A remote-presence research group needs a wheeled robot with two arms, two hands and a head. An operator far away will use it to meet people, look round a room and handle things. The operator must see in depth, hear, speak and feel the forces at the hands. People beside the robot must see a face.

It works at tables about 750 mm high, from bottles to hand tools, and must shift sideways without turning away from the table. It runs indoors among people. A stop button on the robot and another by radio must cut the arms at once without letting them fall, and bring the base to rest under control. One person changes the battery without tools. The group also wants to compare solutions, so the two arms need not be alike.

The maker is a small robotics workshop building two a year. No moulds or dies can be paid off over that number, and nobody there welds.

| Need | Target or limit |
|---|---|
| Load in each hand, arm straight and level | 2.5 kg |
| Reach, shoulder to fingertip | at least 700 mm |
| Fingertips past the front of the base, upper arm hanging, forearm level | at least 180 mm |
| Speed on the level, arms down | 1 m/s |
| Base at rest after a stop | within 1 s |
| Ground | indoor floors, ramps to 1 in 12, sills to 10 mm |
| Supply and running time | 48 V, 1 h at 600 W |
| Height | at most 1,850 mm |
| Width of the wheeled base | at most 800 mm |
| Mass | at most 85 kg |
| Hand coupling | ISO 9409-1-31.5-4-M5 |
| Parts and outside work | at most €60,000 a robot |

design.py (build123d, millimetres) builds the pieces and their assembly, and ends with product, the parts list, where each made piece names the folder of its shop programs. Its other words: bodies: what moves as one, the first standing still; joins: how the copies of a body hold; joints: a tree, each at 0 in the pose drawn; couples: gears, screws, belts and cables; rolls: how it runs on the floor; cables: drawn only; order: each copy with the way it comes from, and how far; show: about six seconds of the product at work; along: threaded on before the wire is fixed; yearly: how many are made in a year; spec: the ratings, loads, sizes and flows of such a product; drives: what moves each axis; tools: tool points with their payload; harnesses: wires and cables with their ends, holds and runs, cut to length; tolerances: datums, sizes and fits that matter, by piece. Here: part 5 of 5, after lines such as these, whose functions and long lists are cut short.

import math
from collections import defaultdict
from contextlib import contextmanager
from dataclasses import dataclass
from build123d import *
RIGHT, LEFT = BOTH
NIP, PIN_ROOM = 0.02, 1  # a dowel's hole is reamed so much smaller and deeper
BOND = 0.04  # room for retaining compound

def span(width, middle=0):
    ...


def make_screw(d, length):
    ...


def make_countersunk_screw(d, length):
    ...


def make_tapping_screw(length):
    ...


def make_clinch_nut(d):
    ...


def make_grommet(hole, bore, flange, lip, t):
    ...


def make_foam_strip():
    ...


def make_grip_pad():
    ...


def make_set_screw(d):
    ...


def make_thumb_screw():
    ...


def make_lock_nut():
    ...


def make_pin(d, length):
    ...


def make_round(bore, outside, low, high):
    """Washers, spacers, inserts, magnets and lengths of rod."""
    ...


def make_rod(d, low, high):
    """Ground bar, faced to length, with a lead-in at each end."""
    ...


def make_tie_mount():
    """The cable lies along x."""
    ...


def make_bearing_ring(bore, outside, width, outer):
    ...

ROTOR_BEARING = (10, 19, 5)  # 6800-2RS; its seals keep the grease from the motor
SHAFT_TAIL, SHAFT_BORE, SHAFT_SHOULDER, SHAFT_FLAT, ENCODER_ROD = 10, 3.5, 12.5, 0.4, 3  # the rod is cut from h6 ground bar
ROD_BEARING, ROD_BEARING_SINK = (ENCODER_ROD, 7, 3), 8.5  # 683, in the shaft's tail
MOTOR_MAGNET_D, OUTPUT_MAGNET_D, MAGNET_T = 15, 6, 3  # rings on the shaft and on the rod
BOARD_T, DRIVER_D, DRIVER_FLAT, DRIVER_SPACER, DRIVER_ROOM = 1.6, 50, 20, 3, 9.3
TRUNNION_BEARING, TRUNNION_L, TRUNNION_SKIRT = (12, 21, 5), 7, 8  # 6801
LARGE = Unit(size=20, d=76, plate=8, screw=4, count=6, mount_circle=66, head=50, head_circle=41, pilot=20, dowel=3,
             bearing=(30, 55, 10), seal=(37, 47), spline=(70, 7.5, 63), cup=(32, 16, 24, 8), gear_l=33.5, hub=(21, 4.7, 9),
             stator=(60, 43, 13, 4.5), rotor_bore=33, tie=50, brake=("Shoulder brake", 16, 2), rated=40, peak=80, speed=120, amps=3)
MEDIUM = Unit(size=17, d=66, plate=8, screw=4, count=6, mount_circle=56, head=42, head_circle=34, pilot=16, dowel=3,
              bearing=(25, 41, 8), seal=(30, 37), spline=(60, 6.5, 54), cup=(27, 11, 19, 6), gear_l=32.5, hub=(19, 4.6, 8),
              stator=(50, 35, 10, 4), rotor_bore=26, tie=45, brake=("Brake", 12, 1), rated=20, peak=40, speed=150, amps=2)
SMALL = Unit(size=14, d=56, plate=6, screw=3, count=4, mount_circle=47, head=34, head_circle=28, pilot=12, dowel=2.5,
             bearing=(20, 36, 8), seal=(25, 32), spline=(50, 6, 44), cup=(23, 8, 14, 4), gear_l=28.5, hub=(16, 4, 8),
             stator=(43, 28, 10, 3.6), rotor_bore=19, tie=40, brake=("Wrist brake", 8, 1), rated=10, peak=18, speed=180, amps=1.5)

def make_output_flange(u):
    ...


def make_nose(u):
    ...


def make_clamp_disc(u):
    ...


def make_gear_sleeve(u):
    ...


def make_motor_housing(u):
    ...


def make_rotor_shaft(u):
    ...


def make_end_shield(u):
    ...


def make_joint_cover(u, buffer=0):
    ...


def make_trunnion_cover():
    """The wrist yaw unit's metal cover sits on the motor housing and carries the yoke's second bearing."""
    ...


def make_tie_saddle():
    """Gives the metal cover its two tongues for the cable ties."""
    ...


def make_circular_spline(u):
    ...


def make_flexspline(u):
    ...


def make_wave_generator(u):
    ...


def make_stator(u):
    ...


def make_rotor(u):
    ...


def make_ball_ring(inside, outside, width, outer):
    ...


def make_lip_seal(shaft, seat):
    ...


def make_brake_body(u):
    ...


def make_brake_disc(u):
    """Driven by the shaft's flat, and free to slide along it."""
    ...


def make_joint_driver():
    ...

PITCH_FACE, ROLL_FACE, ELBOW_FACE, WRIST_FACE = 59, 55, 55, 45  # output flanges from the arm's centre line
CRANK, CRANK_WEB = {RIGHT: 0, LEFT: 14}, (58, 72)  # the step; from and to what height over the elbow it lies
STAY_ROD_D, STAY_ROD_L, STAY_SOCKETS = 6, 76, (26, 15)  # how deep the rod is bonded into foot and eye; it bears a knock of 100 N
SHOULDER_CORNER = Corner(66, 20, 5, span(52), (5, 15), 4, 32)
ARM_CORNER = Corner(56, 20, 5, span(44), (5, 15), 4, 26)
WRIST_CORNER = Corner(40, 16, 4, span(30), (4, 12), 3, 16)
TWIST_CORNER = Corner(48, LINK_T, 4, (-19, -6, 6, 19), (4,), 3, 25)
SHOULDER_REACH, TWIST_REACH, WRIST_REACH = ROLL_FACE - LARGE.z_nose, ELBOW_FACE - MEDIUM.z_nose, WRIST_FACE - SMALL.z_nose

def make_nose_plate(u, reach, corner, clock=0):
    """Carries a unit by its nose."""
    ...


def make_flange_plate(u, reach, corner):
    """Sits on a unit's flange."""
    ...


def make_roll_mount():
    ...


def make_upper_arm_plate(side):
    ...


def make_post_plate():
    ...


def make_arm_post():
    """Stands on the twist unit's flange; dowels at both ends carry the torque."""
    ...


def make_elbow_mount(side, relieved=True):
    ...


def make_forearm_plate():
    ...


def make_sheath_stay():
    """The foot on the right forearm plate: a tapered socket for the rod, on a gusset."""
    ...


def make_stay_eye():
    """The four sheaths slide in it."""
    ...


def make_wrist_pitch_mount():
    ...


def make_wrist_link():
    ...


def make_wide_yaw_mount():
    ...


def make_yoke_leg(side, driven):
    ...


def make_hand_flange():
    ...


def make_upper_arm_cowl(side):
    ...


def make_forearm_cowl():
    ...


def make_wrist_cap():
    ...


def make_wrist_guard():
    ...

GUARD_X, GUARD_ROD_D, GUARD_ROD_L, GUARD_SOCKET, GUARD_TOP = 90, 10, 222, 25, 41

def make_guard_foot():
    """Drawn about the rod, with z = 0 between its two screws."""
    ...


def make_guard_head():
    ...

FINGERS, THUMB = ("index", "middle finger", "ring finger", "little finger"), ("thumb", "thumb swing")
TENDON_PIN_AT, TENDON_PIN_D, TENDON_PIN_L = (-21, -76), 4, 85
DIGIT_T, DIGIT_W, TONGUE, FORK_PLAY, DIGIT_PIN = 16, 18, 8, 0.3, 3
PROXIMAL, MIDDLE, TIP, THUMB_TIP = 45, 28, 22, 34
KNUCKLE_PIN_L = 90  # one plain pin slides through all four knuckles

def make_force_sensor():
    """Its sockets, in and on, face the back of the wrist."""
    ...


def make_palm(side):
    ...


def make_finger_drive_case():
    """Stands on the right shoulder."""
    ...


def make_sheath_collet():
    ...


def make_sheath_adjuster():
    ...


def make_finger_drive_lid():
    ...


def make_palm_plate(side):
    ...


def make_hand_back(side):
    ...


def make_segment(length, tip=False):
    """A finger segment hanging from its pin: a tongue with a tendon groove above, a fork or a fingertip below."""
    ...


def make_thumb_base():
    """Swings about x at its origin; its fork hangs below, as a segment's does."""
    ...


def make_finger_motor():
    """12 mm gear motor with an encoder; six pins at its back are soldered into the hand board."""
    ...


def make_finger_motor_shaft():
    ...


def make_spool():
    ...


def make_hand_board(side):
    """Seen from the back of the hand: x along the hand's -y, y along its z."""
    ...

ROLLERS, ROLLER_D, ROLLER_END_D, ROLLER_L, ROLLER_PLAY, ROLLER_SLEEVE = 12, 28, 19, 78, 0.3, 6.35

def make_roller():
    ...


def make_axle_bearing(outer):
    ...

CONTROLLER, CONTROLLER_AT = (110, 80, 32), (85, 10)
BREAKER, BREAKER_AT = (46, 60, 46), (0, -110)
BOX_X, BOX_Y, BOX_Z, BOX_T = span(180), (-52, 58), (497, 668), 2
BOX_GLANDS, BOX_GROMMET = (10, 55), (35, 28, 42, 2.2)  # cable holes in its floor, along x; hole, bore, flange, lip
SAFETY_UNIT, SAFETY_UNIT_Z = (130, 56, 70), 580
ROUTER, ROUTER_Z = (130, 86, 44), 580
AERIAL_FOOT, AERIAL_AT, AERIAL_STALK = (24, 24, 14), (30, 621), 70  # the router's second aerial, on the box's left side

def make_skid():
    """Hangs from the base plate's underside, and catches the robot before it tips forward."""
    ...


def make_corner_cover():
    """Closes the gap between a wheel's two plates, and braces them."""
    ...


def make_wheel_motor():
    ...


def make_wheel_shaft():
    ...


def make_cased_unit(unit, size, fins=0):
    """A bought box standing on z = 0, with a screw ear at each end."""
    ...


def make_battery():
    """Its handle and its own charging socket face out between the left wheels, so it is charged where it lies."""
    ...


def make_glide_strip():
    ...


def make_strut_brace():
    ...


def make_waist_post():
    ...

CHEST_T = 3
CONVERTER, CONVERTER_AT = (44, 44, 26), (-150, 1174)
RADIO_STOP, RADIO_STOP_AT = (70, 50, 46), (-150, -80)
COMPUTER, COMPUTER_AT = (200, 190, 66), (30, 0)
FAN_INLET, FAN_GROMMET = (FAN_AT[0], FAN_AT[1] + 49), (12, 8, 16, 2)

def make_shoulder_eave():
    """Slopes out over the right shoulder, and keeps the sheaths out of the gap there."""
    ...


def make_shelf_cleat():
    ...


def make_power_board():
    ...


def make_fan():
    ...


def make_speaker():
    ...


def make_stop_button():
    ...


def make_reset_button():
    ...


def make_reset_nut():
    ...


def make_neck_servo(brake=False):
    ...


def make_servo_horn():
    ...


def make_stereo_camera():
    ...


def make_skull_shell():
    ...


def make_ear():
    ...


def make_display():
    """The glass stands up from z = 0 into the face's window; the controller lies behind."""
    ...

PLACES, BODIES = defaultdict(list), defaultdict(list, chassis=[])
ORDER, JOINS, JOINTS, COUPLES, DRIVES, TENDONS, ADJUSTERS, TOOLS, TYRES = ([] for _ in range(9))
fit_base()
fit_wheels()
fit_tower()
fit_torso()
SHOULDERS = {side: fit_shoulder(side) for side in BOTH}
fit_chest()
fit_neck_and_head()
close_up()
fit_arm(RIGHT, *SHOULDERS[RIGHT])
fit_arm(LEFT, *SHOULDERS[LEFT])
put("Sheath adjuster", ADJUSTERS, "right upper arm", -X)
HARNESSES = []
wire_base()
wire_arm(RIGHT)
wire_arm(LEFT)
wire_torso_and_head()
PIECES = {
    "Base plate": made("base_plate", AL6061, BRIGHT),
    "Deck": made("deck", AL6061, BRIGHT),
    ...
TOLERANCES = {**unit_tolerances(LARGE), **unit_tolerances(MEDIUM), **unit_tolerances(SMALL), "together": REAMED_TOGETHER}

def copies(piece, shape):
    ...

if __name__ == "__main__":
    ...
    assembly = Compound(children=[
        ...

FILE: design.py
        *copies("Skull shell", make_skull_shell()),  # Skull shell
        *copies("Ear", make_ear()),  # Ear
        *copies("Output flange 20", make_output_flange(LARGE)),  # Output flange 20
        *copies("Nose 20", make_nose(LARGE)),  # Nose 20
        *copies("Clamp disc 20", make_clamp_disc(LARGE)),  # Clamp disc 20
        *copies("Gear sleeve 20", make_gear_sleeve(LARGE)),  # Gear sleeve 20
        *copies("Motor housing 20", make_motor_housing(LARGE)),  # Motor housing 20
        *copies("Rotor shaft 20", make_rotor_shaft(LARGE)),  # Rotor shaft 20
        *copies("End shield 20", make_end_shield(LARGE)),  # End shield 20
        *copies("Encoder rod 20", make_rod(ENCODER_ROD, *LARGE.rod)),  # Encoder rod 20
        *copies("Joint cover 20", make_joint_cover(LARGE)),  # Joint cover 20
        *copies("Output flange 17", make_output_flange(MEDIUM)),  # Output flange 17
        *copies("Nose 17", make_nose(MEDIUM)),  # Nose 17
        *copies("Clamp disc 17", make_clamp_disc(MEDIUM)),  # Clamp disc 17
        *copies("Gear sleeve 17", make_gear_sleeve(MEDIUM)),  # Gear sleeve 17
        *copies("Motor housing 17", make_motor_housing(MEDIUM)),  # Motor housing 17
        *copies("Rotor shaft 17", make_rotor_shaft(MEDIUM)),  # Rotor shaft 17
        *copies("End shield 17", make_end_shield(MEDIUM)),  # End shield 17
        *copies("Encoder rod 17", make_rod(ENCODER_ROD, *MEDIUM.rod)),  # Encoder rod 17
        *copies("Joint cover 17", make_joint_cover(MEDIUM)),  # Joint cover 17
        *copies("Output flange 14", make_output_flange(SMALL)),  # Output flange 14
        *copies("Nose 14", make_nose(SMALL)),  # Nose 14
        *copies("Clamp disc 14", make_clamp_disc(SMALL)),  # Clamp disc 14
        *copies("Gear sleeve 14", make_gear_sleeve(SMALL)),  # Gear sleeve 14
        *copies("Motor housing 14", make_motor_housing(SMALL)),  # Motor housing 14
        *copies("Rotor shaft 14", make_rotor_shaft(SMALL)),  # Rotor shaft 14
        *copies("End shield 14", make_end_shield(SMALL)),  # End shield 14
        *copies("Encoder rod 14", make_rod(ENCODER_ROD, *SMALL.rod)),  # Encoder rod 14
        *copies("Joint cover 14", make_joint_cover(SMALL)),  # Joint cover 14
        *copies("Wrist cover right", make_joint_cover(SMALL)),  # Wrist cover right
        *copies("Wrist cover left", make_joint_cover(SMALL, buffer=46)),  # Wrist cover left
        *copies("Trunnion cover", make_trunnion_cover()),  # Trunnion cover
        *copies("Tie saddle", make_tie_saddle()),  # Tie saddle
        *copies("Joint driver", make_joint_driver()),  # Joint driver
        *copies("Power board", make_power_board()),  # Power board
        *copies("Shoulder flange plate", make_flange_plate(LARGE, SHOULDER_REACH, SHOULDER_CORNER)),  # Shoulder flange plate
        *copies("Roll mount", make_roll_mount()),  # Roll mount
        *copies("Upper arm plate left", make_upper_arm_plate(LEFT)),  # Upper arm plate left
        *copies("Elbow mount left", make_elbow_mount(LEFT)),  # Elbow mount left
        *copies("Upper arm cowl left", make_upper_arm_cowl(LEFT)),  # Upper arm cowl left
        *copies("Palm left", make_palm(LEFT)),  # Palm left
        *copies("Palm plate left", make_palm_plate(LEFT)),  # Palm plate left
        *copies("Hand back left", make_hand_back(LEFT)),  # Hand back left
        *copies("Hand board left", make_hand_board(LEFT)),  # Hand board left
        *copies("Upper arm plate right", make_upper_arm_plate(RIGHT)),  # Upper arm plate right
        *copies("Elbow mount right", make_elbow_mount(RIGHT)),  # Elbow mount right
        *copies("Upper arm cowl right", make_upper_arm_cowl(RIGHT)),  # Upper arm cowl right
        *copies("Palm right", make_palm(RIGHT)),  # Palm right
        *copies("Palm plate right", make_palm_plate(RIGHT)),  # Palm plate right
        *copies("Hand back right", make_hand_back(RIGHT)),  # Hand back right
        *copies("Hand board right", make_hand_board(RIGHT)),  # Hand board right
        *copies("Post plate", make_post_plate()),  # Post plate
        *copies("Arm post", make_arm_post()),  # Arm post
        *copies("Twist mount right", make_nose_plate(MEDIUM, TWIST_REACH, ARM_CORNER, clock=90)),  # Twist mount right
        *copies("Twist mount left", make_nose_plate(MEDIUM, ROLL_FACE, ARM_CORNER)),  # Twist mount left
        *copies("Twist flange plate", make_flange_plate(MEDIUM, TWIST_REACH - CRANK[LEFT], ARM_CORNER)),  # Twist flange plate
        *copies("Forearm plate", make_forearm_plate()),  # Forearm plate
        *copies("Forearm twist mount", make_nose_plate(SMALL, ELBOW_FACE, WRIST_CORNER)),  # Forearm twist mount
        *copies("Forearm cowl", make_forearm_cowl()),  # Forearm cowl
        *copies("Wrist flange plate", make_flange_plate(SMALL, WRIST_REACH, TWIST_CORNER)),  # Wrist flange plate
        *copies("Wrist pitch mount", make_wrist_pitch_mount()),  # Wrist pitch mount
        *copies("Wrist link", make_wrist_link()),  # Wrist link
        *copies("Wrist yaw mount right", make_nose_plate(SMALL, WRIST_FACE, WRIST_CORNER)),  # Wrist yaw mount right
        *copies("Wrist yaw mount left", make_wide_yaw_mount()),  # Wrist yaw mount left
        *copies("Yoke leg", make_yoke_leg(RIGHT, driven=True)),  # Yoke leg
        *copies("Yoke idler leg", make_yoke_leg(RIGHT, driven=False)),  # Yoke idler leg
        *copies("Hand flange", make_hand_flange()),  # Hand flange
        *copies("Wrist cap", make_wrist_cap()),  # Wrist cap
        *copies("Wrist guard", make_wrist_guard()),  # Wrist guard
        *copies("Guard foot", make_guard_foot()),  # Guard foot
        *copies("Guard head", make_guard_head()),  # Guard head
        *copies("Guard rod", make_round(0, GUARD_ROD_D, 0, GUARD_ROD_L)),  # Guard rod
        *copies("Proximal segment", make_segment(PROXIMAL)),  # Proximal segment
        *copies("Middle segment", make_segment(MIDDLE)),  # Middle segment
        *copies("Fingertip", make_segment(TIP, tip=True)),  # Fingertip
        *copies("Thumb tip", make_segment(THUMB_TIP, tip=True)),  # Thumb tip
        *copies("Thumb base", make_thumb_base()),  # Thumb base
        *copies("Finger drive case", make_finger_drive_case()),  # Finger drive case
        *copies("Finger drive lid", make_finger_drive_lid()),  # Finger drive lid
        *copies("Spool", make_spool()),  # Spool
        *copies("Knuckle pin", make_round(0, DIGIT_PIN, *span(KNUCKLE_PIN_L))),  # Knuckle pin
        *copies("Sheath stay", make_sheath_stay()),  # Sheath stay
        *copies("Strut brace", make_strut_brace()),  # Strut brace
        *copies("Waist post", make_waist_post()),  # Waist post
        *copies("Corner cover", make_corner_cover()),  # Corner cover
        *copies("Tendon pin", make_rod(TENDON_PIN_D, *span(TENDON_PIN_L))),  # Tendon pin
        *copies("Stay rod", make_rod(STAY_ROD_D, 0, STAY_ROD_L)),  # Stay rod
        *copies("Stay eye", make_stay_eye()),  # Stay eye
        *copies("Long yoke leg", make_yoke_leg(LEFT, driven=True)),  # Long yoke leg
        *copies("Long yoke idler leg", make_yoke_leg(LEFT, driven=False)),  # Long yoke idler leg
        *copies("Shoulder eave", make_shoulder_eave()),  # Shoulder eave
        *copies("Shelf cleat", make_shelf_cleat()),  # Shelf cleat
        *copies("Skid", make_skid()),  # Skid
        *copies("Circular spline 20", make_circular_spline(LARGE)),  # Circular spline 20
        *copies("Flexspline 20", make_flexspline(LARGE)),  # Flexspline 20
        *copies("Wave generator 20", make_wave_generator(LARGE)),  # Wave generator 20
        *copies("Output bearing 20 outer", make_bearing_ring(*LARGE.bearing, outer=True)),  # Output bearing 20 outer
        *copies("Output bearing 20 inner", make_bearing_ring(*LARGE.bearing, outer=False)),  # Output bearing 20 inner
        *copies("Stator 20", make_stator(LARGE)),  # Stator 20
        *copies("Rotor 20", make_rotor(LARGE)),  # Rotor 20
        *copies("Lip seal 20", make_lip_seal(*LARGE.seal)),  # Lip seal 20
        *copies("Circular spline 17", make_circular_spline(MEDIUM)),  # Circular spline 17
        *copies("Flexspline 17", make_flexspline(MEDIUM)),  # Flexspline 17
        *copies("Wave generator 17", make_wave_generator(MEDIUM)),  # Wave generator 17
        *copies("Output bearing 17 outer", make_bearing_ring(*MEDIUM.bearing, outer=True)),  # Output bearing 17 outer
        *copies("Output bearing 17 inner", make_bearing_ring(*MEDIUM.bearing, outer=False)),  # Output bearing 17 inner
        *copies("Stator 17", make_stator(MEDIUM)),  # Stator 17
        *copies("Rotor 17", make_rotor(MEDIUM)),  # Rotor 17
        *copies("Lip seal 17", make_lip_seal(*MEDIUM.seal)),  # Lip seal 17
        *copies("Circular spline 14", make_circular_spline(SMALL)),  # Circular spline 14
        *copies("Flexspline 14", make_flexspline(SMALL)),  # Flexspline 14
        *copies("Wave generator 14", make_wave_generator(SMALL)),  # Wave generator 14
        *copies("Output bearing 14 outer", make_bearing_ring(*SMALL.bearing, outer=True)),  # Output bearing 14 outer
        *copies("Output bearing 14 inner", make_bearing_ring(*SMALL.bearing, outer=False)),  # Output bearing 14 inner
        *copies("Stator 14", make_stator(SMALL)),  # Stator 14
        *copies("Rotor 14", make_rotor(SMALL)),  # Rotor 14
        *copies("Lip seal 14", make_lip_seal(*SMALL.seal)),  # Lip seal 14
        *copies("Rotor bearing outer", make_ball_ring(*ROTOR_BEARING, outer=True)),  # Rotor bearing outer
        *copies("Rotor bearing inner", make_ball_ring(*ROTOR_BEARING, outer=False)),  # Rotor bearing inner
        *copies("Shoulder brake body", make_brake_body(LARGE)),  # Shoulder brake body
        *copies("Shoulder brake disc", make_brake_disc(LARGE)),  # Shoulder brake disc
        *copies("Brake body", make_brake_body(MEDIUM)),  # Brake body
        *copies("Brake disc", make_brake_disc(MEDIUM)),  # Brake disc
        *copies("Wrist brake body", make_brake_body(SMALL)),  # Wrist brake body
        *copies("Wrist brake disc", make_brake_disc(SMALL)),  # Wrist brake disc
        *copies("Rod bearing outer", make_ball_ring(*ROD_BEARING, outer=True)),  # Rod bearing outer
        *copies("Rod bearing inner", make_ball_ring(*ROD_BEARING, outer=False)),  # Rod bearing inner
        *copies("Motor encoder magnet", make_round(SHAFT_TAIL, MOTOR_MAGNET_D, 0, MAGNET_T)),  # Motor encoder magnet
        *copies("Output encoder magnet", make_round(ENCODER_ROD + BOND, OUTPUT_MAGNET_D, 0, MAGNET_T)),  # Output encoder magnet
        *copies("Driver spacer", make_round(2.7, 5, 0, DRIVER_SPACER)),  # Driver spacer
        *copies("Board spacer", make_round(3.2, 6, 0, 6)),  # Board spacer
        *copies("Trunnion bearing outer", make_ball_ring(*TRUNNION_BEARING, outer=True)),  # Trunnion bearing outer
        *copies("Trunnion bearing inner", make_ball_ring(*TRUNNION_BEARING, outer=False)),  # Trunnion bearing inner
        *copies("Sheath collet", make_sheath_collet()),  # Sheath collet
        *copies("Sheath adjuster", make_sheath_adjuster()),  # Sheath adjuster
        *copies("Push-on washer", make_round(DIGIT_PIN - NIP, 9.7, 0, 0.4)),  # Push-on washer
        *copies("Finger motor", make_finger_motor()),  # Finger motor
        *copies("Finger motor shaft", make_finger_motor_shaft()),  # Finger motor shaft
        *copies("Force sensor", make_force_sensor()),  # Force sensor
        *copies("Wheel motor", make_wheel_motor()),  # Wheel motor
        *copies("Wheel motor shaft", make_wheel_shaft()),  # Wheel motor shaft
        *copies("Axle bearing outer", make_axle_bearing(outer=True)),  # Axle bearing outer
        *copies("Axle bearing inner", make_axle_bearing(outer=False)),  # Axle bearing inner
        *copies("Roller", make_roller()),  # Roller
        *copies("Roller sleeve", make_round(4.1, ROLLER_SLEEVE, *span(ROLLER_L))),  # Roller sleeve
        *copies("Axle washer", make_round(6.4, 18, 0, 1.6)),  # Axle washer
        *copies("Battery", make_battery()),  # Battery
        *copies("Breaker", make_cased_unit("Breaker", BREAKER)),  # Breaker
        *copies("Wheel controller", make_cased_unit("Wheel controller", CONTROLLER, fins=12)),  # Wheel controller
        *copies("Safety unit", make_cased_unit("Safety unit", SAFETY_UNIT)),  # Safety unit
        *copies("Router", make_cased_unit("Router", ROUTER)),  # Router
        *copies("Aerial", make_cased_unit("Aerial", AERIAL_FOOT)),  # Aerial
        *copies("Computer", make_cased_unit("Computer", COMPUTER)),  # Computer
        *copies("Converter", make_cased_unit("Converter", CONVERTER, fins=6)),  # Converter
        *copies("Radio stop", make_cased_unit("Radio stop", RADIO_STOP)),  # Radio stop
        *copies("Fan", make_fan()),  # Fan
        *copies("Speaker", make_speaker()),  # Speaker
        *copies("Stop button", make_stop_button()),  # Stop button
        *copies("Stop button nut", make_round(22, 29, 0, 6)),  # Stop button nut
        *copies("Neck servo", make_neck_servo()),  # Neck servo
        *copies("Servo horn", make_servo_horn()),  # Servo horn
        *copies("Tilt servo", make_neck_servo(brake=True)),  # Tilt servo
        *copies("Tilt servo horn", make_servo_horn()),  # Tilt servo horn
        *copies("Reset button", make_reset_button()),  # Reset button
        *copies("Reset button nut", make_reset_nut()),  # Reset button nut
        *copies("Stereo camera", make_stereo_camera()),  # Stereo camera
        *copies("Display", make_display()),  # Display
        *copies("Microphone", make_round(0, 9.7, 1.5, 6)),  # Microphone
        *copies("Lock nut M4", make_lock_nut()),  # Lock nut M4
        *copies("Set screw M3x4", make_set_screw(3)),  # Set screw M3x4
        *copies("Set screw M2.5x4", make_set_screw(2.5)),  # Set screw M2.5x4
        *copies("Thumb screw M5x10", make_thumb_screw()),  # Thumb screw M5x10
        *copies("Insert M3", make_round(3, 4, -6, 0)),  # Insert M3
        *copies("Finger pin", make_pin(DIGIT_PIN, DIGIT_W)),  # Finger pin
        *copies("Thumb pin", make_pin(DIGIT_PIN, 28)),  # Thumb pin
        *copies("Grip pad", make_grip_pad()),  # Grip pad
        *copies("Clinch nut M3", make_clinch_nut(3)),  # Clinch nut M3
        *copies("Clinch nut M4", make_clinch_nut(4)),  # Clinch nut M4
        *copies("Clinch nut M5", make_clinch_nut(5)),  # Clinch nut M5
        *copies("Glide strip", make_glide_strip()),  # Glide strip
        *copies("Foam strip", make_foam_strip()),  # Foam strip
        *copies("Box grommet", make_grommet(*BOX_GROMMET, BOX_T)),  # Box grommet
        *copies("Fan grommet", make_grommet(*FAN_GROMMET, CHEST_T)),  # Fan grommet
        *copies("Tie mount", make_tie_mount()),  # Tie mount
        *copies("Countersunk screw M6x16", make_countersunk_screw(6, 16)),  # Countersunk screw M6x16
        *copies("Dowel 2.5x10", make_pin(2.5, 10)),  # Dowel 2.5x10
        *copies("Dowel 3x10", make_pin(3, 10)),  # Dowel 3x10
        *copies("Dowel 5x10", make_pin(5, 10)),  # Dowel 5x10
        *copies("Hardened dowel 3x10", make_pin(3, 10)),  # Hardened dowel 3x10
        *copies("Hardened dowel 3x12", make_pin(3, 12)),  # Hardened dowel 3x12
        *copies("Hardened dowel 3x16", make_pin(3, 16)),  # Hardened dowel 3x16
        *copies("Hardened dowel 4x16", make_pin(4, 16)),  # Hardened dowel 4x16
        *copies("Screw M1.6x3", make_screw(1.6, 3)),  # Screw M1.6x3
        *copies("Screw M2.5x8", make_screw(2.5, 8)),  # Screw M2.5x8
        *copies("Screw M2.5x10", make_screw(2.5, 10)),  # Screw M2.5x10
        *copies("Screw M2.5x12", make_screw(2.5, 12)),  # Screw M2.5x12
        *copies("Screw M2.5x16", make_screw(2.5, 16)),  # Screw M2.5x16
        *copies("Screw M2.5x20", make_screw(2.5, 20)),  # Screw M2.5x20
        *copies("Screw M2.5x25", make_screw(2.5, 25)),  # Screw M2.5x25
        *copies("Screw M2.5x30", make_screw(2.5, 30)),  # Screw M2.5x30
        *copies("Screw M3x5", make_screw(3, 5)),  # Screw M3x5
        *copies("Screw M3x6", make_screw(3, 6)),  # Screw M3x6
        *copies("Screw M3x8", make_screw(3, 8)),  # Screw M3x8
        *copies("Screw M3x10", make_screw(3, 10)),  # Screw M3x10
        *copies("Screw M3x12", make_screw(3, 12)),  # Screw M3x12
        *copies("Screw M3x16", make_screw(3, 16)),  # Screw M3x16
        *copies("Screw M3x40", make_screw(3, 40)),  # Screw M3x40
        *copies("Screw M3x45", make_screw(3, 45)),  # Screw M3x45
        *copies("Screw M3x50", make_screw(3, 50)),  # Screw M3x50
        *copies("Screw M4x8", make_screw(4, 8)),  # Screw M4x8
        *copies("Screw M4x10", make_screw(4, 10)),  # Screw M4x10
        *copies("Screw M4x12", make_screw(4, 12)),  # Screw M4x12
        *copies("Screw M4x16", make_screw(4, 16)),  # Screw M4x16
        *copies("Screw M4x30", make_screw(4, 30)),  # Screw M4x30
        *copies("Screw M4x90", make_screw(4, 90)),  # Screw M4x90
        *copies("Screw M5x8", make_screw(5, 8)),  # Screw M5x8
        *copies("Screw M5x16", make_screw(5, 16)),  # Screw M5x16
        *copies("Screw M5x20", make_screw(5, 20)),  # Screw M5x20
        *copies("Screw M6x12", make_screw(6, 12)),  # Screw M6x12
        *copies("Screw M6x16", make_screw(6, 16)),  # Screw M6x16
        *copies("Screw M6x20", make_screw(6, 20)),  # Screw M6x20
        *copies("Screw M6x80", make_screw(6, 80)),  # Screw M6x80
        *copies("Tapping screw 2.9x9.5", make_tapping_screw(9.5)),  # Tapping screw 2.9x9.5
        *copies("Tapping screw 2.9x13", make_tapping_screw(13)),  # Tapping screw 2.9x13
        *copies("Tapping screw 2.9x16", make_tapping_screw(16)),  # Tapping screw 2.9x16
    ])

SHOW = [
    {"light": True, "seconds": 0.3},
    {"move": {"right shoulder roll": 14, "left shoulder roll": 7}, "seconds": 0.5},
    {"move": {"roll": 350, "neck pan": -30, "right elbow": 60, "left elbow": 40}, "seconds": 1.3},
    {"move": {"right shoulder pitch": 50, "right elbow": 45, "right wrist yaw": 15, "neck tilt": 22, "neck pan": -20, "right thumb swing": -20,
              **{f"left {f}": -20 for f in FINGERS}, "left thumb": -60}, "seconds": 1.2},
    {"move": {**{f"right {f}": 40 for f in FINGERS}, "right thumb": 25}, "seconds": 0.7},
    {"move": {"right elbow": 95, "right shoulder pitch": 30, "right arm twist": -25, "right forearm twist": 50, "right wrist pitch": -25,
              "left shoulder pitch": 105, "left shoulder roll": 38, "left arm twist": 30, "left elbow": 60, "left forearm twist": -70,
              "left wrist pitch": 25, "left wrist yaw": 25, "neck pan": 35, "neck tilt": -10}, "seconds": 1.8},
    {"move": {"roll": 0, "left arm twist": -20, "left wrist pitch": -25, "left wrist yaw": 65, "neck pan": 0, "neck tilt": 0}, "seconds": 1.5},
]

product = {
    "name": "Wheeled two-arm avatar robot",
    "yearly": 2,
    "pieces": PIECES,
    "bodies": dict(BODIES),
    "joins": JOINS,
    "joints": JOINTS,
    "couples": COUPLES,
    "drives": DRIVES,
    "tools": TOOLS,
    "rolls": {"along": [0, -1, 0], "wheels": TYRES},  # it also drives sideways and turns on the spot
    "cables": TENDONS,
    "harnesses": HARNESSES,
    "tolerances": TOLERANCES,
    "order": ORDER,
    "show": SHOW,
    "spec": {"grams": 68700, "size": [None, None, 1644], "volts": 48, "watts": 600, "run_hours": 1},
}
